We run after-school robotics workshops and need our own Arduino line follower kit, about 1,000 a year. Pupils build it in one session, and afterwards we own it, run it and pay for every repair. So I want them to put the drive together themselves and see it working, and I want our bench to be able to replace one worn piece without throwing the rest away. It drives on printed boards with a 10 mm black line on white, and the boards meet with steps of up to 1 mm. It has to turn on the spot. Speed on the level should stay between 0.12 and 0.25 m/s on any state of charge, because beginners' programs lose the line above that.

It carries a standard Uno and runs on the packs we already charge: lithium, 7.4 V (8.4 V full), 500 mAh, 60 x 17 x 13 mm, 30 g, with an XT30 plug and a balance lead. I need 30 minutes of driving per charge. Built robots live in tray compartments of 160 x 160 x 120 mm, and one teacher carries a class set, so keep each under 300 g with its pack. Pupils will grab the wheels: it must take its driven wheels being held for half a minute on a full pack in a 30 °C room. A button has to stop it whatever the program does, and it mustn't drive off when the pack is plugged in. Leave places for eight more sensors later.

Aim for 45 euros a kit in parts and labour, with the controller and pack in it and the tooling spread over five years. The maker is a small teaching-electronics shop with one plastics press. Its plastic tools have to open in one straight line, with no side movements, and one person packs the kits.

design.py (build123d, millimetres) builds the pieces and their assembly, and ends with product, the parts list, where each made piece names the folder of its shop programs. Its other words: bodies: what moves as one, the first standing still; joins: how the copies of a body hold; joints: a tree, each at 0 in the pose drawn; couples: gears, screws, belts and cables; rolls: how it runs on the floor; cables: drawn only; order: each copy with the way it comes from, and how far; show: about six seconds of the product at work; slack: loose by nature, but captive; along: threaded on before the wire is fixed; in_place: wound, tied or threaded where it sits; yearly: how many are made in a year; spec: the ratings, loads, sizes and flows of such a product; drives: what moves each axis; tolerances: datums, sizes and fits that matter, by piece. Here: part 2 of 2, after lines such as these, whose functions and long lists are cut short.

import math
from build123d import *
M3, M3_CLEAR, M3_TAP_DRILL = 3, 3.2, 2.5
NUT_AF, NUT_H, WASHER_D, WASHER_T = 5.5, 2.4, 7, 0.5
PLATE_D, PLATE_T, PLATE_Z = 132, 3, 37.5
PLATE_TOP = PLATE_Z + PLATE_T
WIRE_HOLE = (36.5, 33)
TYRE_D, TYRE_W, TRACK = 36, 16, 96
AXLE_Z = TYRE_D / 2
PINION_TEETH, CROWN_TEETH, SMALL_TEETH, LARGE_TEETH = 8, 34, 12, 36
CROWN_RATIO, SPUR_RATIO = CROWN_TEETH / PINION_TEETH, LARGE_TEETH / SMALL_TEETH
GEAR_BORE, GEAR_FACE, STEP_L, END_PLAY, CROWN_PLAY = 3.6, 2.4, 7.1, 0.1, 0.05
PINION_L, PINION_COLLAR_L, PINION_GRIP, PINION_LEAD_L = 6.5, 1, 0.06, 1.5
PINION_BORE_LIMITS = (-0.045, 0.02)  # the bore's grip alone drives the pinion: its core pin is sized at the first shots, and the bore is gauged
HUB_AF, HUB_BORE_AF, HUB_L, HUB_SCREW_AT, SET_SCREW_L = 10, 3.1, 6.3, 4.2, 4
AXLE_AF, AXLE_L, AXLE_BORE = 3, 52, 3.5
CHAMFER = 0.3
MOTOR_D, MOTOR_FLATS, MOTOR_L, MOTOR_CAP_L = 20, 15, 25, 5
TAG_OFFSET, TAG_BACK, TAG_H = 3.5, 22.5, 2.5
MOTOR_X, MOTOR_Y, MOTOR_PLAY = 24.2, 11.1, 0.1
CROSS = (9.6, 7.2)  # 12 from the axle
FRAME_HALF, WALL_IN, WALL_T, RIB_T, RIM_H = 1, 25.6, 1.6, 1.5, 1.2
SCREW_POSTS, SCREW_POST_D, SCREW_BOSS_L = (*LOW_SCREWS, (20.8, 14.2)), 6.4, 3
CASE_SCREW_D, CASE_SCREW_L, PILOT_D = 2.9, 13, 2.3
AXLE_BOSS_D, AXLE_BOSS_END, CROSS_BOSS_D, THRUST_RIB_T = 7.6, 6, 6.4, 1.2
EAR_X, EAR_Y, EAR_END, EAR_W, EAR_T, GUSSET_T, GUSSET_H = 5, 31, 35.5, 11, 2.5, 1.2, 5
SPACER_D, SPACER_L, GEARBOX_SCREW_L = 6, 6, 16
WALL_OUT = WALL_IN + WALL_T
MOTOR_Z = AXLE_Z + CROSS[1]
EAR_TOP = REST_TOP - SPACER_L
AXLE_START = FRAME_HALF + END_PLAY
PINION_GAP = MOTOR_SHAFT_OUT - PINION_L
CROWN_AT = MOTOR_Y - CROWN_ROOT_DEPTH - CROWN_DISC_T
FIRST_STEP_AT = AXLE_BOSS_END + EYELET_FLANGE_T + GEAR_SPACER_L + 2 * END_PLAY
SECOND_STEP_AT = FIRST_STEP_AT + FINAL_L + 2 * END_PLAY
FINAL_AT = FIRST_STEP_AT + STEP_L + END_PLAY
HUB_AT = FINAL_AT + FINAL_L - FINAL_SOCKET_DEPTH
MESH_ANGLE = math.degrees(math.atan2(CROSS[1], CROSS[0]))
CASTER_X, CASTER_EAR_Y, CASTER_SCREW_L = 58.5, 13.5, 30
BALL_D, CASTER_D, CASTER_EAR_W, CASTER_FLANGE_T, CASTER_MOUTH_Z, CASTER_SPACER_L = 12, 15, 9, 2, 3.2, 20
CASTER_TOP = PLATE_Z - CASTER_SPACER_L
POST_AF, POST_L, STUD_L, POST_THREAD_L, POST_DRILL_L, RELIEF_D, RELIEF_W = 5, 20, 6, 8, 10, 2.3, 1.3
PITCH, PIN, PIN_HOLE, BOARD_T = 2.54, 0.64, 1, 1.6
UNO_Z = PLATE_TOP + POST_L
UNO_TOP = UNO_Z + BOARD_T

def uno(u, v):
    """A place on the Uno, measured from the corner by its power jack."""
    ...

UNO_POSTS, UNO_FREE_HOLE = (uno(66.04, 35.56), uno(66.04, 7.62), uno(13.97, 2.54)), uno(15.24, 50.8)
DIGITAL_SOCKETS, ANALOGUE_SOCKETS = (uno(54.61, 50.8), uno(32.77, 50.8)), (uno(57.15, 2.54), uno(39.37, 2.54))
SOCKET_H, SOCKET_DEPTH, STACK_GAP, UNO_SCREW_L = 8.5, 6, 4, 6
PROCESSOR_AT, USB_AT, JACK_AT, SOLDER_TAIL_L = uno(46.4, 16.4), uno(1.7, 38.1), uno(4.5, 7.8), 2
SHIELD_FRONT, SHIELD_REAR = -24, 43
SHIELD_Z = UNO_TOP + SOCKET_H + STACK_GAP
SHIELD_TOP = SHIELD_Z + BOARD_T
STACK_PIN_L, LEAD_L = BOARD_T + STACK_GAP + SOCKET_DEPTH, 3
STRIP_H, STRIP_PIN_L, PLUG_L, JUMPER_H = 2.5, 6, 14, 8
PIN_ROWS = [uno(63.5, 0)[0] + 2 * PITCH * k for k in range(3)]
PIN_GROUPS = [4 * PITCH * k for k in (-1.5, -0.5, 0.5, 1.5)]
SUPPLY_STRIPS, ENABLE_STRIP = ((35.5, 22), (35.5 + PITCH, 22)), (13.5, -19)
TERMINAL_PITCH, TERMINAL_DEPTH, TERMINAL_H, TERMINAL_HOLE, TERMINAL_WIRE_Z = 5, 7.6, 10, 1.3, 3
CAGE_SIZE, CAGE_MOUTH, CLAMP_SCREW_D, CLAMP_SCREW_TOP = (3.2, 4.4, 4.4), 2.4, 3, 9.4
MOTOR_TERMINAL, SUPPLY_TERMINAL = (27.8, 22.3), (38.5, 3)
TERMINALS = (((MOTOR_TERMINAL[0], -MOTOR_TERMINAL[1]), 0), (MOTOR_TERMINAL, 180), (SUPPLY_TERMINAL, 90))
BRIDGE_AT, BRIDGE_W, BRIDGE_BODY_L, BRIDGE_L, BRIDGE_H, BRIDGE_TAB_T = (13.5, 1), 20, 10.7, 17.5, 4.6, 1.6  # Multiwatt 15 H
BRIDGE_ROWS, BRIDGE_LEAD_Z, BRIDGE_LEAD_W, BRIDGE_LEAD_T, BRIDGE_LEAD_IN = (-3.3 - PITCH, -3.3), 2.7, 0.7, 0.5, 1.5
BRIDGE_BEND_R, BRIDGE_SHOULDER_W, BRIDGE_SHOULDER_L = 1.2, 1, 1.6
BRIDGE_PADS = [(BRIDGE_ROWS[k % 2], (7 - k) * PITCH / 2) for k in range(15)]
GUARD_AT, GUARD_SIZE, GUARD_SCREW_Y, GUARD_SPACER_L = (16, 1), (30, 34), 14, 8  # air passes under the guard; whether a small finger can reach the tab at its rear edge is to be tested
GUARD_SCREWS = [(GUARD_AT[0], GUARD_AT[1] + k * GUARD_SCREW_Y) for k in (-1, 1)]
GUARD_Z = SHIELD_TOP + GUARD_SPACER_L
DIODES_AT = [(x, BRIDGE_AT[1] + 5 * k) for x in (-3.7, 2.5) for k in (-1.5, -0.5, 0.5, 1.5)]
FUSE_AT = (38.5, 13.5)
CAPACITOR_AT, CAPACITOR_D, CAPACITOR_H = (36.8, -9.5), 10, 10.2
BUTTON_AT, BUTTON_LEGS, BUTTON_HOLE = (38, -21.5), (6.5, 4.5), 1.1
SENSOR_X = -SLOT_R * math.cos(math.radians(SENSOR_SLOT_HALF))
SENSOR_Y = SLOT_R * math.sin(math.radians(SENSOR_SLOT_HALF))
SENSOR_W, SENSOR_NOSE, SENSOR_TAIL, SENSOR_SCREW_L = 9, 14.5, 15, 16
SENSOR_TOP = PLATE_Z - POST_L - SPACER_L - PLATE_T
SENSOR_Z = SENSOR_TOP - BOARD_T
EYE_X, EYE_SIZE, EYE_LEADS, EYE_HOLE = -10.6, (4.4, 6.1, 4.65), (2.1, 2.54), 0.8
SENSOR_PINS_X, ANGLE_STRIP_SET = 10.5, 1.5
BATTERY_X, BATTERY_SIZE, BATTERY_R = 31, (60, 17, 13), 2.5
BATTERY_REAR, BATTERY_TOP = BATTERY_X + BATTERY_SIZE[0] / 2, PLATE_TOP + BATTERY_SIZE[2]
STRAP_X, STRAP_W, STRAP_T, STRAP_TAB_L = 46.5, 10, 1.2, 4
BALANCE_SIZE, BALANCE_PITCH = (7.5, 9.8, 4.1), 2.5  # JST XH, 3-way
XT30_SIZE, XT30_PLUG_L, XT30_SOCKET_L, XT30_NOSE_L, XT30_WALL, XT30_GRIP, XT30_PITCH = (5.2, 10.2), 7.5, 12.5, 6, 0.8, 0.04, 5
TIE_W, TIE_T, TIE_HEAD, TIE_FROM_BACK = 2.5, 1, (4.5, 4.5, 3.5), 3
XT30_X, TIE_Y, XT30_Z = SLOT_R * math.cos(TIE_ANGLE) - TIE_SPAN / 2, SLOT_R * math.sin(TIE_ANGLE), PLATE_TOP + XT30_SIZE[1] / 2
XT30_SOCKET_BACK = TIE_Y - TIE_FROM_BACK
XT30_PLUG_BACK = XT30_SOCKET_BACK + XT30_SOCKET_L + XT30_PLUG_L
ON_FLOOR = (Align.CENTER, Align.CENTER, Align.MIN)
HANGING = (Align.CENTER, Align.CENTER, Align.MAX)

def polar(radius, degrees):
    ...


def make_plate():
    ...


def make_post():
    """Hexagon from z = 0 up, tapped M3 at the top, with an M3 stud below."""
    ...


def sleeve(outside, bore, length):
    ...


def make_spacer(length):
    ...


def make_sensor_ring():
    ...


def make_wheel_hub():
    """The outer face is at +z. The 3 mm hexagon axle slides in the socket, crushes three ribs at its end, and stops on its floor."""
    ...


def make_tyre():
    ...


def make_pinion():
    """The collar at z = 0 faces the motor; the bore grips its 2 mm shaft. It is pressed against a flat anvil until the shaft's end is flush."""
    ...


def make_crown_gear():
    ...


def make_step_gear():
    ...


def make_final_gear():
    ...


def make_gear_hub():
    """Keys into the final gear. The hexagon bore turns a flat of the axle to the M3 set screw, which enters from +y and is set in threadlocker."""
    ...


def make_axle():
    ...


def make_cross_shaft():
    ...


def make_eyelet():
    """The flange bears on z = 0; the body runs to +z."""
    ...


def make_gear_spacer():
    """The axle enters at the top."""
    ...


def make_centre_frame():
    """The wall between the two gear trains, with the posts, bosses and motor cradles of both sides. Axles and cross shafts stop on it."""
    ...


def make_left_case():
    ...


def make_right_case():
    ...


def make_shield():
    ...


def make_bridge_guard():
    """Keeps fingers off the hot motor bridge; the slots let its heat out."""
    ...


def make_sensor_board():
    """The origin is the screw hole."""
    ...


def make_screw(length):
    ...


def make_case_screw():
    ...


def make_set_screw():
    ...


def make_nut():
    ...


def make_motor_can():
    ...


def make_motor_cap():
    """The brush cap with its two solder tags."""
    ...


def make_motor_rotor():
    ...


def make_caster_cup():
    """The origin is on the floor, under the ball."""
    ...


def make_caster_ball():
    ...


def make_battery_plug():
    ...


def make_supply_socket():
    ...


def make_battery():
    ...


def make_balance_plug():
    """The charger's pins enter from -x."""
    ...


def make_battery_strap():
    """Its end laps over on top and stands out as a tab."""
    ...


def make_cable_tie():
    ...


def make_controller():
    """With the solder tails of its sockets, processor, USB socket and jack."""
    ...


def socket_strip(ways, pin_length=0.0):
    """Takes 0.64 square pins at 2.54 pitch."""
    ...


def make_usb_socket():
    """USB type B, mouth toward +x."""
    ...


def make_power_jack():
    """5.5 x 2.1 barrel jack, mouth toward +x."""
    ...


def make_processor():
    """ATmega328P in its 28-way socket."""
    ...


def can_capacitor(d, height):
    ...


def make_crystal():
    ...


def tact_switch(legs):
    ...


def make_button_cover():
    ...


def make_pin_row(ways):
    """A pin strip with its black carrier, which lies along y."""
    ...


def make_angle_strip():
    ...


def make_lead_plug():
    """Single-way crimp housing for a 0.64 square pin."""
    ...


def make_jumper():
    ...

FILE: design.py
def make_terminal():
    """Two-way screw terminal; the wires enter from -y."""
    half = TERMINAL_DEPTH / 2
    with BuildPart() as terminal:
        with BuildSketch(Plane.YZ):
            Polygon((-half, 0), (half, 0), (half, 5), (half - 1.4, TERMINAL_H), (1.4 - half, TERMINAL_H), (0.6 - half, 6), (-half, 5.6), align=None)
        extrude(amount=TERMINAL_PITCH + 0.1, both=True)
        with BuildSketch(Plane.XZ.offset(half)):
            with Locations((0, TERMINAL_WIRE_Z)), GridLocations(TERMINAL_PITCH, 0, 2, 1):
                Rectangle(3.8, 4)
        extrude(amount=-3, taper=12, mode=Mode.SUBTRACT)
        with GridLocations(TERMINAL_PITCH, 0, 2, 1):
            Cylinder(0.5, TERMINAL_WIRE_Z, align=ON_FLOOR, mode=Mode.SUBTRACT)
            with Locations((0, 0, TERMINAL_WIRE_Z)):
                Box(*CAGE_SIZE, mode=Mode.SUBTRACT)
                Cylinder(CLAMP_SCREW_D / 2, TERMINAL_H, align=ON_FLOOR, mode=Mode.SUBTRACT)
            with Locations((0, half, 2.6)):
                Box(1.8, 2, 2.4, mode=Mode.SUBTRACT)
    return terminal.part


def make_terminal_clamp():
    """One pole of a terminal: solder pin, wire cage and slotted screw."""
    with BuildPart() as clamp:
        with Locations((0, 0, TERMINAL_WIRE_Z)):
            Cylinder(0.5, TERMINAL_WIRE_Z + LEAD_L, align=HANGING)
            Cylinder(CLAMP_SCREW_D / 2, CLAMP_SCREW_TOP - TERMINAL_WIRE_Z, align=ON_FLOOR)
        fillet(clamp.edges().sort_by(Axis.Z)[-1], CHAMFER)
        with Locations((0, 0, TERMINAL_WIRE_Z)):
            Box(*CAGE_SIZE)
            Box(CAGE_MOUTH, TERMINAL_DEPTH, CAGE_MOUTH, mode=Mode.SUBTRACT)
        with Locations((0, 0, CLAMP_SCREW_TOP)):
            Box(2 * CLAMP_SCREW_D, 0.6, 0.8, align=HANGING, mode=Mode.SUBTRACT)
    return clamp.part


def make_bridge_body():
    """The L298's moulding; the origin is the middle of the side that the leads leave."""
    with BuildPart() as body:
        Box(BRIDGE_BODY_L, BRIDGE_W, BRIDGE_H, align=(Align.MIN, Align.CENTER, Align.MIN))
        with Locations((BRIDGE_BODY_L / 2, 0, 0)), GridLocations(0, BRIDGE_W + 0.8, 1, 2):
            Cylinder(1.2, BRIDGE_H, align=ON_FLOOR, mode=Mode.SUBTRACT)
        add(make_bridge_tab(), mode=Mode.SUBTRACT)
        with Locations(*[(0, y, BRIDGE_LEAD_Z) for _, y in BRIDGE_PADS]):
            Box(2 * BRIDGE_LEAD_IN, BRIDGE_LEAD_W, BRIDGE_LEAD_T, align=ON_FLOOR, mode=Mode.SUBTRACT)
    return body.part


def make_bridge_tab():
    with BuildPart() as tab:
        with BuildSketch() as outline:
            with Locations(((BRIDGE_BODY_L + BRIDGE_L) / 2, 0)):
                Rectangle(BRIDGE_L - BRIDGE_BODY_L, BRIDGE_W)
            chamfer(outline.vertices().group_by(Axis.X)[-1], 2.4)
            with Locations((BRIDGE_L - 2.8, 0)):
                Circle(1.9, mode=Mode.SUBTRACT)
            with Locations((BRIDGE_BODY_L / 2 + 1, 0)):
                Rectangle(BRIDGE_BODY_L, BRIDGE_W - 3)
        extrude(amount=BRIDGE_TAB_T)
    return tab.part


def make_bridge_lead(row_x):
    """Leaves the moulding and bends down into its row of holes."""
    low, high, half = BRIDGE_LEAD_Z, BRIDGE_LEAD_Z + BRIDGE_LEAD_T, BRIDGE_LEAD_T / 2
    with BuildPart() as lead:
        with BuildSketch(Plane.XZ) as side:
            Polygon((BRIDGE_LEAD_IN, high), (row_x - half, high), (row_x - half, -LEAD_L), (row_x + half, -LEAD_L),
                    (row_x + half, low), (BRIDGE_LEAD_IN, low), align=None)
            fillet(side.vertices().sort_by_distance((row_x - half, high, 0))[0], BRIDGE_BEND_R + half)
            fillet(side.vertices().sort_by_distance((row_x + half, low, 0))[0], BRIDGE_BEND_R - half)
        extrude(amount=BRIDGE_LEAD_W / 2, both=True)
        with Locations((0, 0, low)):
            Box(BRIDGE_SHOULDER_L, BRIDGE_SHOULDER_W, BRIDGE_LEAD_T, align=(Align.MAX, Align.CENTER, Align.MIN))
    return lead.part


def make_diode():
    """Surface mount, SMB."""
    with BuildPart() as diode:
        Box(4.4, 3.6, 2.3, align=ON_FLOOR)
        Box(5.4, 2, 1.1, align=ON_FLOOR)
    return diode.part


def make_fuse():
    """Surface mount, 1812."""
    with BuildPart() as fuse:
        Box(4.5, 3.2, 1.1, align=ON_FLOOR)
    return fuse.part


def make_eye():
    """Reflective sensor, hanging under its board at z = 0."""
    with BuildPart() as eye:
        Box(*EYE_SIZE, align=HANGING)
        with Locations((0, 0, -EYE_SIZE[2])), GridLocations(0, 2.8, 1, 2):
            Cylinder(1, 0.5, align=ON_FLOOR, mode=Mode.SUBTRACT)
        with GridLocations(*EYE_LEADS, 2, 2):
            Box(0.5, 0.5, BOARD_T + 0.8, align=ON_FLOOR)
    return eye.part


# ---------------------------------------------------------------- places
LEFT, RIGHT = -1, 1
SIDES = (LEFT, RIGHT)
CASE_PLACE = Location((0, 0, AXLE_Z), (90, 0, 0))
FLIP = Rot(180, 0, 0)
XT30_PLACE = Location((XT30_X, XT30_PLUG_BACK, XT30_Z), (90, 0, 0))
EAR_UNDER = AXLE_Z + EAR_TOP - EAR_T


def outboard(side, centre, out, turn=0.0):
    """On a shaft of the gear case, with z pointing outboard on that side."""
    return Location((centre[0], side * out, AXLE_Z + centre[1]), (-90 * side, 0, 0)) * Rot(0, 0, turn)


def on_axle(side, out):
    """A tooth points at the cross shaft."""
    return outboard(side, (0, 0), out, -side * MESH_ANGLE)


def cross_turn(side):
    """A gap points at the axle."""
    return 180 - side * MESH_ANGLE - 180 / SMALL_TEETH


def on_cross(side, out):
    return outboard(side, CROSS, out, cross_turn(side))


def motor_place(side):
    return Plane((MOTOR_X, side * MOTOR_Y, MOTOR_Z), x_dir=(0, -1, 0), z_dir=(-1, 0, 0)).location


def pinion_place(side):
    return motor_place(side) * Pos(0, 0, PINION_GAP) * Rot(0, 0, -CROWN_RATIO * cross_turn(side))


def set_screw_place(side):
    return on_axle(side, HUB_AT + HUB_SCREW_AT) * Rot(0, 0, 90 - 90 * side) * Rot(-90, 0, 0) * Pos(0, 0, AXLE_AF / 2 + SET_SCREW_L)


def sensor(side, z, x=0.0, y=0.0):
    return Pos(SENSOR_X + x, side * SENSOR_Y + y, z)


LEAD_PINS = [(PIN_ROWS[0], y + k * PITCH) for y in PIN_GROUPS[:2] for k in (-1, 0, 1)]
SENSOR_PLUG_X, SENSOR_PLUG_Z = SENSOR_PINS_X + ANGLE_STRIP_SET + STRIP_H, SENSOR_TOP + PITCH / 2
JUMPERS = (((SUPPLY_STRIPS[0][0], SUPPLY_STRIPS[0][1] + PITCH / 2), 0), ((SUPPLY_STRIPS[1][0], SUPPLY_STRIPS[1][1] - PITCH / 2), 0), (ENABLE_STRIP, 90))

if __name__ == "__main__":
    post, nut, eyelet, step_gear, case_screw = make_post(), make_nut(), make_eyelet(), make_step_gear(), make_case_screw()
    crown_gear, final_gear, pinion, gear_hub, axle = make_crown_gear(), make_final_gear(), make_pinion(), make_gear_hub(), make_axle()
    wheel_hub, tyre, pin_strip, lead_plug, terminal = make_wheel_hub(), make_tyre(), make_pin_row(3), make_lead_plug(), make_terminal()
    clamp, long_lead, short_lead = make_terminal_clamp(), *(make_bridge_lead(x) for x in BRIDGE_ROWS)
    assembly = Compound(children=[
        Pos(0, 0, PLATE_Z) * make_plate(),  # Plate-1
        CASE_PLACE * make_centre_frame(),  # Centre frame-1
        CASE_PLACE * make_left_case(),  # Left case-1
        CASE_PLACE * make_right_case(),  # Right case-1
        *[outboard(s, p, WALL_OUT) * case_screw for s in SIDES for p in SCREW_POSTS],  # Case screw
        *[outboard(s, (0, 0), AXLE_BOSS_END) * FLIP * eyelet for s in SIDES],  # Eyelet
        *[outboard(s, (0, 0), WALL_IN) * eyelet for s in SIDES],  # Eyelet
        *[outboard(s, CROSS, FRAME_HALF) * make_cross_shaft() for s in SIDES],  # Cross shaft
        *[motor_place(s) * make_motor_can() for s in SIDES],  # Motor can
        *[motor_place(s) * make_motor_cap() for s in SIDES],  # Motor cap
        *[motor_place(s) * make_motor_rotor() for s in SIDES],  # Motor rotor
        *[pinion_place(s) * pinion for s in SIDES],  # Pinion
        *[on_cross(s, CROWN_AT) * crown_gear for s in SIDES],  # Crown gear
        *[on_axle(s, FIRST_STEP_AT) * step_gear for s in SIDES],  # Step gear
        *[on_cross(s, SECOND_STEP_AT) * step_gear for s in SIDES],  # Step gear
        *[on_axle(s, FINAL_AT) * final_gear for s in SIDES],  # Final gear
        *[on_axle(s, HUB_AT) * Rot(0, 0, 90 - 90 * s) * gear_hub for s in SIDES],  # Gear hub
        *[set_screw_place(s) * make_set_screw() for s in SIDES],  # Set screw
        *[on_axle(s, FIRST_STEP_AT - END_PLAY) * FLIP * make_gear_spacer() for s in SIDES],  # Gear spacer
        *[on_axle(s, AXLE_START) * axle for s in SIDES],  # Axle
        *[on_axle(s, TRACK / 2) * wheel_hub for s in SIDES],  # Wheel hub
        *[on_axle(s, TRACK / 2) * Rot(0, 90 - 90 * s, 0) * tyre for s in SIDES],  # Tyre
        *[Pos(EAR_X, s * EAR_Y, AXLE_Z + EAR_TOP) * make_spacer(SPACER_L) for s in SIDES],  # Gearbox spacer
        *[Pos(EAR_X, s * EAR_Y, EAR_UNDER - WASHER_T) * sleeve(WASHER_D, M3_CLEAR, WASHER_T) for s in SIDES],  # Washer
        *[Pos(EAR_X, s * EAR_Y, EAR_UNDER - WASHER_T) * FLIP * make_screw(GEARBOX_SCREW_L) for s in SIDES],  # Long screw
        *[Pos(EAR_X, s * EAR_Y, PLATE_TOP) * nut for s in SIDES],  # Nut
        Pos(CASTER_X, 0, 0) * make_caster_cup(),  # Support cup-1
        Pos(CASTER_X, 0, BALL_D / 2) * make_caster_ball(),  # Support ball-1
        *[Pos(CASTER_X, s * CASTER_EAR_Y, CASTER_TOP) * make_spacer(CASTER_SPACER_L) for s in SIDES],  # Support spacer
        *[Pos(CASTER_X, s * CASTER_EAR_Y, PLATE_TOP) * make_screw(CASTER_SCREW_L) for s in SIDES],  # Support screw
        *[Pos(CASTER_X, s * CASTER_EAR_Y, CASTER_TOP - CASTER_FLANGE_T - NUT_H) * nut for s in SIDES],  # Nut
        *[sensor(s, PLATE_Z) * FLIP * post for s in SIDES],  # Post
        *[sensor(s, PLATE_TOP) * nut for s in SIDES],  # Nut
        *[sensor(s, SENSOR_TOP + PLATE_T) * make_spacer(SPACER_L) for s in SIDES],  # Sensor spacer
        *[sensor(s, SENSOR_TOP) * make_sensor_ring() for s in SIDES],  # Sensor ring
        *[sensor(s, SENSOR_Z) * make_sensor_board() for s in SIDES],  # Sensor board
        *[sensor(s, SENSOR_Z) * FLIP * make_screw(SENSOR_SCREW_L) for s in SIDES],  # Long screw
        *[sensor(s, SENSOR_Z, EYE_X) * make_eye() for s in SIDES],  # Reflective sensor
        *[sensor(s, SENSOR_TOP, SENSOR_PINS_X) * make_angle_strip() for s in SIDES],  # Angle pin strip
        *[Pos(*p, PLATE_TOP) * post for p in UNO_POSTS],  # Post
        *[Pos(*p, PLATE_Z - NUT_H) * nut for p in UNO_POSTS],  # Nut
        *[Pos(*p, UNO_TOP) * make_screw(UNO_SCREW_L) for p in UNO_POSTS],  # Controller screw
        Pos(BATTERY_X, 0, PLATE_TOP) * make_battery(),  # Battery-1
        Pos(BATTERY_REAR - BALANCE_SIZE[0] / 2, 0, BATTERY_TOP) * make_balance_plug(),  # Balance plug-1
        Pos(STRAP_X, 0, PLATE_TOP) * make_battery_strap(),  # Battery strap-1
        XT30_PLACE * make_battery_plug(),  # Battery plug-1
        XT30_PLACE * Pos(0, 0, XT30_PLUG_L) * make_supply_socket(),  # Supply socket-1
        Pos(XT30_X, TIE_Y, PLATE_TOP) * make_cable_tie(),  # Cable tie-1
        Pos(0, 0, UNO_Z) * make_controller(),  # Controller-1
        *[Pos(*p, UNO_TOP) * socket_strip(8) for p in DIGITAL_SOCKETS],  # Controller socket 8
        *[Pos(*p, UNO_TOP) * socket_strip(6) for p in ANALOGUE_SOCKETS],  # Controller socket 6
        Pos(*USB_AT, UNO_TOP) * make_usb_socket(),  # USB socket-1
        Pos(*JACK_AT, UNO_TOP) * make_power_jack(),  # Power jack-1
        Pos(*PROCESSOR_AT, UNO_TOP) * make_processor(),  # Processor-1
        *[Pos(*uno(u, 9), UNO_TOP) * can_capacitor(6.3, 5.8) for u in (17.5, 24.5)],  # Controller capacitor
        Pos(*uno(18.5, 26), UNO_TOP) * make_crystal(),  # Crystal-1
        Pos(*uno(54, 27.5), UNO_TOP) * tact_switch(legs=False),  # Reset button-1
        Pos(0, 0, SHIELD_Z) * make_shield(),  # Shield-1
        *[Pos(*p, SHIELD_TOP) * socket_strip(8, STACK_PIN_L) for p in DIGITAL_SOCKETS],  # Stacking socket 8
        *[Pos(*p, SHIELD_TOP) * socket_strip(6, STACK_PIN_L) for p in ANALOGUE_SOCKETS],  # Stacking socket 6
        *[Pos(PIN_ROWS[0], y, SHIELD_TOP) * pin_strip for y in PIN_GROUPS[:2]],  # Pin strip
        *[Pos(*p, SHIELD_TOP) * pin_strip for p in SUPPLY_STRIPS],  # Pin strip
        Pos(*ENABLE_STRIP, SHIELD_TOP) * Rot(0, 0, 90) * make_pin_row(2),  # Pin pair-1
        *[Pos(*p, SHIELD_TOP + STRIP_H) * Rot(0, 0, turn) * make_jumper() for p, turn in JUMPERS],  # Jumper
        *[Pos(*p, SHIELD_TOP) * Rot(0, 0, turn) * terminal for p, turn in TERMINALS],  # Terminal
        *[Pos(*p, SHIELD_TOP) * Rot(0, 0, turn) * Pos(k * TERMINAL_PITCH / 2, 0) * clamp for p, turn in TERMINALS for k in (-1, 1)],  # Terminal clamp
        Pos(*BRIDGE_AT, SHIELD_TOP) * make_bridge_body(),  # Motor bridge-1
        Pos(*BRIDGE_AT, SHIELD_TOP) * make_bridge_tab(),  # Bridge tab-1
        *[Pos(*BRIDGE_AT, SHIELD_TOP) * Pos(0, y) * long_lead for _, y in BRIDGE_PADS[0::2]],  # Long bridge lead
        *[Pos(*BRIDGE_AT, SHIELD_TOP) * Pos(0, y) * short_lead for _, y in BRIDGE_PADS[1::2]],  # Short bridge lead
        Pos(*CAPACITOR_AT, SHIELD_TOP) * can_capacitor(CAPACITOR_D, CAPACITOR_H),  # Bulk capacitor-1
        Pos(*BUTTON_AT, SHIELD_TOP) * tact_switch(legs=True),  # Start button-1
        Pos(*BUTTON_AT, SHIELD_TOP) * make_button_cover(),  # Button cover-1
        *[Pos(*p, SHIELD_TOP) * make_diode() for p in DIODES_AT],  # Diode
        Pos(*FUSE_AT, SHIELD_TOP) * make_fuse(),  # Fuse-1
        *[Pos(*p, SHIELD_TOP) * make_spacer(GUARD_SPACER_L) for p in GUARD_SCREWS],  # Guard spacer
        Pos(*GUARD_AT, GUARD_Z) * make_bridge_guard(),  # Bridge guard-1
        *[Pos(*p, GUARD_Z + BOARD_T) * make_screw(GEARBOX_SCREW_L) for p in GUARD_SCREWS],  # Long screw
        *[Pos(*p, SHIELD_Z - NUT_H) * nut for p in GUARD_SCREWS],  # Nut
        *[Pos(*p, SHIELD_TOP + STRIP_H) * lead_plug for p in LEAD_PINS],  # Lead plug
        *[sensor(s, SENSOR_PLUG_Z, SENSOR_PLUG_X, k * PITCH) * Rot(0, 90, 0) * lead_plug for s in SIDES for k in (-1, 0, 1)],  # Lead plug
    ])


def copies(piece, *numbers):
    return [f"{piece}-{n}" for n in numbers]


def made(folder, material, finish, **more):
    return {"folder": folder, "material": material, "finish": finish, **more}


def bought(name, finish, grams, **more):
    return {"bought": name, "finish": finish, "grams": grams, **more}


def put(names, way=None, travel=30):
    names = [names] if isinstance(names, str) else names
    return {"put": names, "from": way, "travel": travel} if way else {"put": names}


UP, DOWN, FORWARD, BACK = [0, 0, 1], [0, 0, -1], [-1, 0, 0], [1, 0, 0]
WHEEL_AXIS = [0, -1, 0]
MOTOR = "brushed DC motor, size 130, 6 V, 11500 rpm, 0.8 A and 3.3 mNm at stall"
UNO = "Arduino Uno controller module, 7 to 12 V, 0.3 W"
XT30 = "XT30 two-pole keyed connector, 15 A"
CASTER = "ball castor, 12 mm steel ball, ears 27 mm apart"
BRIDGE = "L298HN dual H-bridge, Multiwatt 15 horizontal, 46 V 2 A"
PACK = "lithium polymer battery pack with protection board, 7.4 V 500 mAh, 5 A, with 3-way balance lead"
TERMINAL = "screw terminal block, 2-way, 5.0 mm, 10 A"
BUTTON = "tactile switch, 6 x 6 x 5, 12 V 50 mA"
SPACER = f"nylon spacer for M3, {SPACER_D} x {SPACER_L}"
SMOKED, BLACK, GREY = "#3a2c1c clear plastic", "#161618 plastic", "#b9b9b6 plastic"
CONTROLLER = ["Controller-1", *copies("Controller socket 8", 1, 2), *copies("Controller socket 6", 1, 2), "USB socket-1", "Power jack-1",
              "Processor-1", *copies("Controller capacitor", 1, 2), "Crystal-1", "Reset button-1"]
BRIDGE_LEADS = [*copies("Long bridge lead", *range(1, 9)), *copies("Short bridge lead", *range(1, 8))]
STACKING = [*copies("Stacking socket 8", 1, 2), *copies("Stacking socket 6", 1, 2)]
SOLDERED = [*STACKING, *copies("Pin strip", 1, 2, 3, 4), "Pin pair-1", "Bulk capacitor-1", *copies("Diode", *range(1, 9)), "Fuse-1"]
CLAMPS = copies("Terminal clamp", *range(1, 7))
HANDS = ((LEFT, "left", 1), (RIGHT, "right", 2))


def drive_bodies(name, n):
    return {f"{name} wheel": [f"{p}-{n}" for p in ("Axle", "Gear hub", "Set screw", "Final gear", "Gear spacer", "Wheel hub", "Tyre")],
            f"{name} second step": [f"Step gear-{n + 2}"], f"{name} first step": [f"Step gear-{n}"],
            f"{name} crown": [f"Crown gear-{n}"], f"{name} motor": [f"Motor rotor-{n}", f"Pinion-{n}"]}


def drive_joints(side, name):
    places = (("wheel", [0, side * WALL_IN, AXLE_Z], WHEEL_AXIS), ("second step", [CROSS[0], side * SECOND_STEP_AT, MOTOR_Z], WHEEL_AXIS),
              ("first step", [0, side * FIRST_STEP_AT, AXLE_Z], WHEEL_AXIS), ("crown", [CROSS[0], side * CROWN_AT, MOTOR_Z], WHEEL_AXIS),
              ("motor", [MOTOR_X, side * MOTOR_Y, MOTOR_Z], BACK))
    return [{"name": f"{name} {part}", "type": "hinge", "on": "frame", "moves": f"{name} {part}", "at": at, "axis": axis} for part, at, axis in places]


def drive_couples(side, name, n):
    meshes = (("second step", "wheel", -SPUR_RATIO, f"Step gear-{n + 2}", f"Final gear-{n}"),
              ("first step", "second step", -SPUR_RATIO, f"Step gear-{n}", f"Step gear-{n + 2}"),
              ("crown", "first step", -SPUR_RATIO, f"Crown gear-{n}", f"Step gear-{n}"),
              ("motor", "crown", -side * CROWN_RATIO, f"Pinion-{n}", f"Crown gear-{n}"))
    return [{"follows": f"{name} {a}", "drive": f"{name} {b}", "ratio": ratio, "between": [p, q]} for a, b, ratio, p, q in meshes]


def side_joins(name, n):
    return [[f"Eyelet-{n}", "Centre frame-1", "press"], [f"Eyelet-{n + 2}", f"{name.title()} case-1", "press"],
            [f"Pinion-{n}", f"Motor rotor-{n}", "press"], [f"Wheel hub-{n}", f"Axle-{n}", "press"], [f"Tyre-{n}", f"Wheel hub-{n}", "press"],
            [f"Reflective sensor-{n}", f"Sensor board-{n}", "solder"], [f"Angle pin strip-{n}", f"Sensor board-{n}", "solder"],
            [f"Stacking socket 8-{n}", f"Controller socket 8-{n}", "press"], [f"Stacking socket 6-{n}", f"Controller socket 6-{n}", "press"],
            *[[f"Lead plug-{3 * n - k}", f"Pin strip-{n}", "press"] for k in range(3)],
            *[[f"Lead plug-{6 + 3 * n - k}", f"Angle pin strip-{n}", "press"] for k in range(3)]]


def side_groups(side, name, n):
    return [{"group": f"{name} motor", "steps": [put([f"Motor can-{n}", f"Motor cap-{n}", f"Motor rotor-{n}"]), put(f"Pinion-{n}", FORWARD, 12)]},
            {"group": f"{name} case", "steps": [put(f"{name.title()} case-1"), put(f"Eyelet-{n + 2}", [0, -side, 0], 15)]},
            {"group": f"{name} wheel", "steps": [put(f"Wheel hub-{n}"), put(f"Tyre-{n}", [0, side, 0], 20)]},
            {"group": f"{name} sensor", "steps": [put(f"Sensor board-{n}"), put(f"Reflective sensor-{n}", DOWN, 8), put(f"Angle pin strip-{n}", UP, 8)]}]


def train_steps(side, name, n):
    out, key = [0, side, 0], polar(1, MESH_ANGLE - 90)
    return [put(f"Cross shaft-{n}", out), put(f"Crown gear-{n}", out), put(f"@{name} motor", out), put(f"Axle-{n}", out), put(f"Gear spacer-{n}", out, 55),
            put(f"Step gear-{n}", out, 50), put(f"Step gear-{n + 2}", out, 45), put(f"Final gear-{n}", out, 45), put(f"Gear hub-{n}", out, 40),
            put(f"Set screw-{n}", [key[0], 0, key[1]], 22), put(f"@{name} case", out, 45), put(copies("Case screw", 3 * n - 2, 3 * n - 1, 3 * n), out, 20)]


def wire(d, colour, *points):
    """Points are places, or (place, direction), which the ends need."""
    spots = [Vector(*p[0]) if len(p) == 2 else Vector(*p) for p in points]
    ways = [Vector(*p[1]) if len(p) == 2 else (spots[k + 1] - spots[k]).normalized() + (spots[k] - spots[k - 1]).normalized() for k, p in enumerate(points)]
    return {"d": d, "finish": f"{colour} plastic", "through": [["frame", list(s), list(w.normalized())] for s, w in zip(spots, ways)]}


LEAD_D, WIRE_D, SUPPLY_WIRE_D, BALANCE_WIRE_D = 1.4, 1.3, 1.6, 1
PLUG_TOP = SHIELD_TOP + STRIP_H + PLUG_L
YELLOW, WHITE, GREEN, RED, DARK = "#f2cf1d", "#e9e9e9", "#0d6b52", "#a81c1c", "#141414"
# Each sensor lead arches forward, drops in front of the stack, passes a post and goes down through a wheel window
LEAD_WAYS = (
    (YELLOW, LEFT, -1, ((-23.5, -22, 98), (-30, -28, 86), (-25, -31, 62), (-17, -26, 52), (-16.5, -25, 45), (-20, -31.5, 38), (-22.5, -35, 24), (-21, -24, 12))),
    (WHITE, LEFT, 0, ((-24, -18, 98.5), (-32, -21, 86), (-30, -19, 62), (-23, -21, 47), (-20.5, -30.5, 41), (-21.5, -33, 34), (-24.5, -32, 22), (-21, -20, 13))),
    (GREEN, LEFT, 1, ((-25, -13.5, 98.5), (-32, -14, 86), (-30, -4, 60), (-21, -1, 49), (-15.5, -12, 46), (-15.5, -27, 43), (-17, -33, 32), (-19, -27, 19), (-19.5, -15, 13))),
    (YELLOW, RIGHT, -1, ((-25, -7.6, 98), (-35, -8, 89), (-36.5, -4, 70), (-29, 4, 55), (-18, 11.5, 48), (-15.5, 24, 44.5), (-17, 33, 34), (-19, 27, 19), (-19.5, 15, 13))),
    (WHITE, RIGHT, 0, ((-25, -5, 98.5), (-37, -5, 89), (-40.5, -1, 69), (-35, 9, 52), (-27, 20, 46), (-20.5, 30.5, 41.5), (-21.5, 33, 34), (-24.5, 32, 22), (-21, 20, 13))),
    (GREEN, RIGHT, 1, ((-25, -2.5, 98.5), (-37.5, -2, 89), (-39.5, 4, 71), (-32, 15, 58), (-25, 27, 50), (-19.5, 35, 40), (-22.5, 36, 24), (-21, 24, 12))),
)


def sensor_leads():
    return [wire(LEAD_D, colour, ((*pin, PLUG_TOP), UP), *way, ((SENSOR_X + SENSOR_PLUG_X + PLUG_L, side * SENSOR_Y + k * PITCH, SENSOR_PLUG_Z), FORWARD))
            for pin, (colour, side, k, way) in zip(LEAD_PINS, LEAD_WAYS)]


def motor_wires(side):
    """From the tags, up through the plate, into the terminal"""
    hole_x, hole_y = WIRE_HOLE
    tag_z, mouth_z = MOTOR_Z - MOTOR_FLATS / 2 - TAG_H, SHIELD_TOP + TERMINAL_WIRE_Z
    return [wire(WIRE_D, colour, ((MOTOR_X + TAG_BACK, side * (MOTOR_Y - k * TAG_OFFSET), tag_z), DOWN), (44 + k, side * (18 - 2 * k), 9 - k),
                 (39 + k, side * 30, 16 - k), ((hole_x + 0.7 * k, side * hole_y, PLATE_Z - 4), UP), ((hole_x + 0.7 * k, side * hole_y, PLATE_TOP + 4), UP),
                 (MOTOR_TERMINAL[0] + k * TERMINAL_PITCH / 2, side * hole_y, mouth_z - 8),
                 ((MOTOR_TERMINAL[0] + k * TERMINAL_PITCH / 2, side * (MOTOR_TERMINAL[1] + CAGE_SIZE[1] / 2), mouth_z), (0, -side, 0)))
            for k, colour in ((-1, RED), (1, DARK))]


def battery_wires():
    """From the pack's side in a slack loop to its plug, and from the socket up into the terminal; ground goes to the pole nearer the button"""
    inward, outward, wires = (0, -1, 0), (0, 1, 0), []
    for k, colour, loop_r, rise_x, rise_r in ((1, RED, 5.5, XT30_X, 5.5), (-1, DARK, 8, XT30_X + 4, 6.5)):
        pole_z, terminal_y = XT30_Z + k * XT30_PITCH / 2, SUPPLY_TERMINAL[1] + k * TERMINAL_PITCH / 2
        mouth_z, loop_x = SHIELD_TOP + TERMINAL_WIRE_Z, XT30_X + 1 - k
        wires.append(wire(SUPPLY_WIRE_D, colour, ((XT30_X, XT30_PLUG_BACK, pole_z), outward), (((XT30_X + loop_x) / 2, XT30_PLUG_BACK + loop_r, pole_z + loop_r), UP),
                          ((loop_x, XT30_PLUG_BACK, pole_z + 2 * loop_r), inward), ((BATTERY_REAR - 2.5, BATTERY_SIZE[1] / 2, PLATE_TOP + 7.5 + 2 * k), inward)))
        wires.append(wire(SUPPLY_WIRE_D, colour, ((XT30_X, XT30_SOCKET_BACK, pole_z), inward), ((rise_x, XT30_SOCKET_BACK - rise_r, pole_z + rise_r + 1 - k), UP),
                          ((SHIELD_REAR + 6, terminal_y, mouth_z - 7), UP), ((SUPPLY_TERMINAL[0] + CAGE_SIZE[1] / 2, terminal_y, mouth_z), FORWARD)))
    return wires


def balance_wires():
    """Minus, the tap between the cells, and plus, for the charger"""
    top_z, loop_r = BATTERY_TOP + BALANCE_SIZE[2] / 2, 3.5
    return [wire(BALANCE_WIRE_D, colour, ((BATTERY_REAR, k * BALANCE_PITCH, top_z - 2 * loop_r), BACK), ((BATTERY_REAR + loop_r, k * BALANCE_PITCH, top_z - loop_r), UP),
                 ((BATTERY_REAR, k * BALANCE_PITCH, top_z), FORWARD)) for k, colour in ((-1, DARK), (0, WHITE), (1, RED))]


product = {
    "name": "Arduino line follower robot kit",
    "yearly": 1000,
    "pieces": {
        "Plate": made("plate", "polycarbonate", SMOKED),
        "Sensor ring": made("sensor_ring", "polycarbonate", SMOKED),
        "Centre frame": made("centre_frame", "ABS", GREY),
        "Left case": made("left_case", "ABS", GREY),
        "Right case": made("right_case", "ABS", GREY),
        "Pinion": made("pinion", "PA6", "#f0eee6 plastic"),
        "Crown gear": made("crown_gear", "acetal (POM)", "#f0eee6 plastic"),
        "Step gear": made("step_gear", "acetal (POM)", "#f0eee6 plastic"),
        "Final gear": made("final_gear", "acetal (POM)", "#e8b636 plastic"),
        "Gear hub": made("gear_hub", "brass C360", "brass"),
        "Eyelet": made("eyelet", "brass C360", "brass"),
        "Gear spacer": made("gear_spacer", "brass C360", "brass"),
        "Axle": made("axle", "free-cutting steel 11SMnPb30", "nickel"),
        "Cross shaft": made("cross_shaft", "free-cutting steel 11SMnPb30", "nickel"),
        "Wheel hub": made("wheel_hub", "ABS", "#f7d117 plastic"),
        "Tyre": made("tyre", "rubber NR", "black rubber"),
        "Shield": made("shield", "FR4", "#0f6b3c plastic"),
        "Sensor board": made("sensor_board", "FR4", "#0f6b3c plastic"),
        "Bridge guard": made("bridge_guard", "FR4", "#0f6b3c plastic"),
        "Case screw": {"bought": f"TAPPING {CASE_SCREW_D}x{CASE_SCREW_L}"},
        "Set screw": {"bought": f"ISO4026 M3x{SET_SCREW_L}"},
        "Long screw": {"bought": f"ISO7045 M3x{GEARBOX_SCREW_L}"},
        "Support screw": {"bought": f"ISO7045 M3x{CASTER_SCREW_L}"},
        "Controller screw": {"bought": f"ISO7045 M3x{UNO_SCREW_L}"},
        "Nut": {"bought": "ISO4032 M3"},
        "Washer": {"bought": "ISO7089 M3"},
        "Gearbox spacer": bought(SPACER, "#f0eee6 plastic", 0.14, material="PA6"),
        "Sensor spacer": bought(SPACER, "#f0eee6 plastic", 0.14, material="PA6"),
        "Guard spacer": bought(f"nylon spacer for M3, {SPACER_D} x {GUARD_SPACER_L}", "#f0eee6 plastic", 0.18, material="PA6"),
        "Support spacer": bought(f"nylon spacer for M3, {SPACER_D} x {CASTER_SPACER_L}", GREY, 0.46, material="PA6"),
        "Post": bought(f"hexagon standoff M3 x {POST_L}, male and female, {POST_AF} across flats, nickel-plated brass", "nickel", 3.4, threads=[
            {"male": True, "d": M3, "pitch": 0.5, "from": [0, 0, -RELIEF_W], "to": [0, 0, -STUD_L]},
            {"male": False, "d": M3, "pitch": 0.5, "from": [0, 0, POST_L], "to": [0, 0, POST_L - POST_THREAD_L]}]),
        "Motor can": bought(MOTOR, "zinc steel", 14.6),
        "Motor cap": bought(MOTOR, "#e9e2c8 plastic", 1.5),
        "Motor rotor": bought(MOTOR, "steel", 0.9),
        "Support cup": bought(CASTER, "#8d8d8a plastic", 2.5),
        "Support ball": bought(CASTER, "chrome", 7),
        "Battery": bought(PACK, "#1c1c20 plastic", 29.5),
        "Balance plug": bought(PACK, "#f0eee6 plastic", 0.5),
        "Battery plug": bought(XT30, "#e8b636 plastic", 0.9),
        "Supply socket": bought(XT30, "#e8b636 plastic", 0.9),
        "Battery strap": bought(f"hook-and-loop strap, back to back, {STRAP_W} x 90", BLACK, 0.5, flexible=True),
        "Cable tie": bought(f"nylon cable tie, {TIE_W} x 100", BLACK, 0.15),
        "Controller": bought(UNO, "#17598c plastic", 13),
        "Controller socket 8": bought(UNO, BLACK, 0.7),
        "Controller socket 6": bought(UNO, BLACK, 0.5),
        "USB socket": bought(UNO, "nickel", 3.2),
        "Power jack": bought(UNO, BLACK, 1.4),
        "Processor": bought(UNO, BLACK, 3.4),
        "Controller capacitor": bought(UNO, "aluminium", 0.4),
        "Crystal": bought(UNO, "nickel", 0.5),
        "Reset button": bought(UNO, BLACK, 0.3),
        "Stacking socket 8": bought("stacking header, 8-way, 2.54 mm", BLACK, 1),
        "Stacking socket 6": bought("stacking header, 6-way, 2.54 mm", BLACK, 0.75),
        "Pin strip": bought("pin header, 3-way, 2.54 mm", BLACK, 0.17),
        "Pin pair": bought("pin header, 2-way, 2.54 mm", BLACK, 0.11),
        "Angle pin strip": bought("right-angle pin header, 3-way, 2.54 mm", BLACK, 0.2),
        "Jumper": bought("jumper link, 2.54 mm, 3 A", "#2448b8 plastic", 0.12),
        "Terminal": bought(TERMINAL, "#7ddc86 plastic", 0.5),
        "Terminal clamp": bought(TERMINAL, "nickel", 0.6),
        "Motor bridge": bought(BRIDGE, "#2b2b2e plastic", 1.5),
        "Bridge tab": bought(BRIDGE, "tin", 3.2),
        "Long bridge lead": bought(BRIDGE, "tin", 0.05),
        "Short bridge lead": bought(BRIDGE, "tin", 0.04),
        "Bulk capacitor": bought("electrolytic capacitor, 470 uF 25 V, 10 x 10 surface mount", "aluminium", 1.3),
        "Diode": bought("Schottky diode, 40 V 2 A, SMB", BLACK, 0.1),
        "Fuse": bought("resettable fuse, 2 A hold, 12 V, 1812", GREY, 0.1),
        "Start button": bought(BUTTON, BLACK, 0.25),
        "Button cover": bought(BUTTON, "tin", 0.05),
        "Reflective sensor": bought("QRD1114 reflective optical sensor, 940 nm", BLACK, 0.2),
        "Lead plug": bought("single-way crimp socket housing, 2.54 mm", BLACK, 0.12),
    },
    "tolerances": {"Pinion": {"features": [{"at": [0, 0, PINION_L / 2], "size": list(PINION_BORE_LIMITS)}]}},
    "bodies": {"frame": [], **drive_bodies("left", 1), **drive_bodies("right", 2), "ball": ["Support ball-1"]},
    "joins": [*[join for _, name, n in HANDS for join in side_joins(name, n)],
              *[[part, "Shield-1", "solder"] for part in (*SOLDERED, *CLAMPS, *BRIDGE_LEADS, "Bridge tab-1", "Start button-1")],
              ["Jumper-1", "Pin strip-3", "press"], ["Jumper-2", "Pin strip-4", "press"], ["Jumper-3", "Pin pair-1", "press"],
              ["Battery plug-1", "Supply socket-1", "press"],
              ["Battery strap-1", "Plate-1", "tie"], ["Battery strap-1", "Battery-1", "tie"],
              ["Cable tie-1", "Plate-1", "tie"], ["Cable tie-1", "Supply socket-1", "tie"]],
    "joints": [*[joint for side, name, _ in HANDS for joint in drive_joints(side, name)],
               {"name": "support", "type": "ball", "on": "frame", "moves": "ball", "at": [CASTER_X, 0, BALL_D / 2], "axis": UP, "slack": True}],
    "couples": [couple for hand in HANDS for couple in drive_couples(*hand)],
    # 1.07 mN m at 0.31 A x 114.75 x 0.65 = 0.08 N m; 3.3 mN m at stall gives 0.25 N m; unloaded, 11500 rpm / 114.75 = 600 deg/s, or 0.19 m/s
    "drives": [{"joint": f"{name} wheel", "by": [f"Motor can-{n}", f"Motor rotor-{n}"], "rated": 0.08, "peak": 0.25, "speed": 600, "brake": False}
               for _, name, n in HANDS],

    "rolls": {"along": FORWARD, "wheels": [["left wheel", "Tyre-1"], ["right wheel", "Tyre-2"]]},
    # Rails: battery 7.4 V (8.4 charged), 1.8 A at most, by its XT30 and 20 AWG wires to the rear terminal and the shield's 2 A resettable fuse:
    #        the L298's Vs and, over a jumper, the controller's VIN, which A0 reads through a divider. The pack is charged off the robot, by its balance lead.
    #        5 V, 0.15 A, from the controller's regulator: the sensor pins and, over a jumper, the L298's logic and the button's latch
    # Right motor: L298 channel A (D5 forward, D3 back, both pulled down), two 22 AWG wires from the right terminal
    # Left motor: L298 channel B (D6 forward, D9 back), the same from the left terminal
    # The bridge drops 1.4 V + 1.15 ohm, so full duty leaves 5.9 V at a 7.5 ohm motor. On a charged pack it stalls at 0.8 A and reverses at 1.6 A; a channel bears 2 A.
    #        Eight diodes tie the bridge's four outputs to Vs and ground.
    # The bridge's tab is soldered to the ground copper, 25 K/W at most. It loses 1.4 W at rated torque (60 C), and 4.1 W with both wheels held
    #        at full duty on a charged pack (128 C; it bears 130). On the floor the tyres slip first, at 0.018 N m.
    # Sensors: D2 (-y) and D4 (+y), 25 mA each, three leads: yellow signal, white 5 V, green ground
    # Start and stop button: it is to toggle a latch on the shield, off at power-up, which then drives the L298's enables over the third jumper; D12 reads it.
    #        Stop is to open both bridges whatever the program does, and the robot coasts to rest.
    # The program ramps the duty over 0.1 s for each 0.2 m/s: the ball lifts if the robot brakes or backs at more than 3.2 m/s2.
    "cables": [*sensor_leads(), *motor_wires(LEFT), *motor_wires(RIGHT), *battery_wires(), *balance_wires()],
    "order": [
        *[group for hand in HANDS for group in side_groups(*hand)],
        {"group": "gearbox", "steps": [put("Centre frame-1"), put("Eyelet-1", [0, LEFT, 0]), put("Eyelet-2", [0, RIGHT, 0]),
                                       *[step for hand in HANDS for step in train_steps(*hand)],
                                       put(copies("Washer", 1, 2), DOWN, 30), put(copies("Long screw", 1, 2), DOWN, 40), put(copies("Gearbox spacer", 1, 2), UP, 15)]},
        {"group": "shield", "steps": [put("Shield-1"), put(["Motor bridge-1", "Bridge tab-1", *BRIDGE_LEADS], UP, 10), *[put(part, UP, 25) for part in SOLDERED],
                                      *[put([f"Terminal-{k + 1}", *CLAMPS[2 * k:2 * k + 2]], UP, 25) for k in range(3)], put(["Start button-1", "Button cover-1"], UP, 25),
                                      *[put(jumper, UP, 12) for jumper in copies("Jumper", 1, 2, 3)],
                                      put(copies("Guard spacer", 1, 2), UP, 15), put("Bridge guard-1", UP, 15),
                                      put(copies("Long screw", 5, 6), UP, 25), put(copies("Nut", 10, 11), DOWN, 10)]},
        put("Plate-1"), put(copies("Post", 3, 4, 5), UP, 10), put(copies("Nut", 7, 8, 9), DOWN, 10),
        put("@gearbox", DOWN, 20), put(copies("Nut", 1, 2), UP, 10),
        put(copies("Support screw", 1, 2), UP, 35), put(copies("Support spacer", 1, 2), DOWN, 35), put(["Support cup-1", "Support ball-1"], DOWN, 15),
        put(copies("Nut", 3, 4), DOWN, 15), put("@left wheel", [0, LEFT, 0], 30), put("@right wheel", [0, RIGHT, 0], 30),
        put(copies("Post", 1, 2), DOWN, 10), put(copies("Nut", 5, 6), UP, 10), put(copies("Sensor spacer", 1, 2), DOWN, 15),
        put(copies("Sensor ring", 1, 2), DOWN, 15), put("@left sensor", DOWN, 15), put("@right sensor", DOWN, 15), put(copies("Long screw", 3, 4), DOWN, 25),
        put("Supply socket-1", UP, 20), {"put": ["Cable tie-1"], "in_place": "tied"}, put(CONTROLLER, UP, 15), put(copies("Controller screw", 1, 2, 3), UP, 20),
        put("@shield", UP, 20), *[put(plug, UP, 12) for plug in copies("Lead plug", *range(1, 7))], *[put(plug, BACK, 8) for plug in copies("Lead plug", *range(7, 13))],
        put(["Battery-1", "Balance plug-1"], BACK, 70), {"put": ["Battery strap-1"], "in_place": "wound"}, put("Battery plug-1", [0, RIGHT, 0], 8),
    ],
    "show": [{"move": {"roll": 200}, "seconds": 2}, {"move": {"roll": 100}, "seconds": 1.4}, {"move": {"roll": 400}, "seconds": 2.6}],
    # The mass is an estimate: 255 g for the kit with its wires, and the 30 g battery
    "spec": {"size": [None, PLATE_D, None], "grams": 285, "volts": 7.4},
}
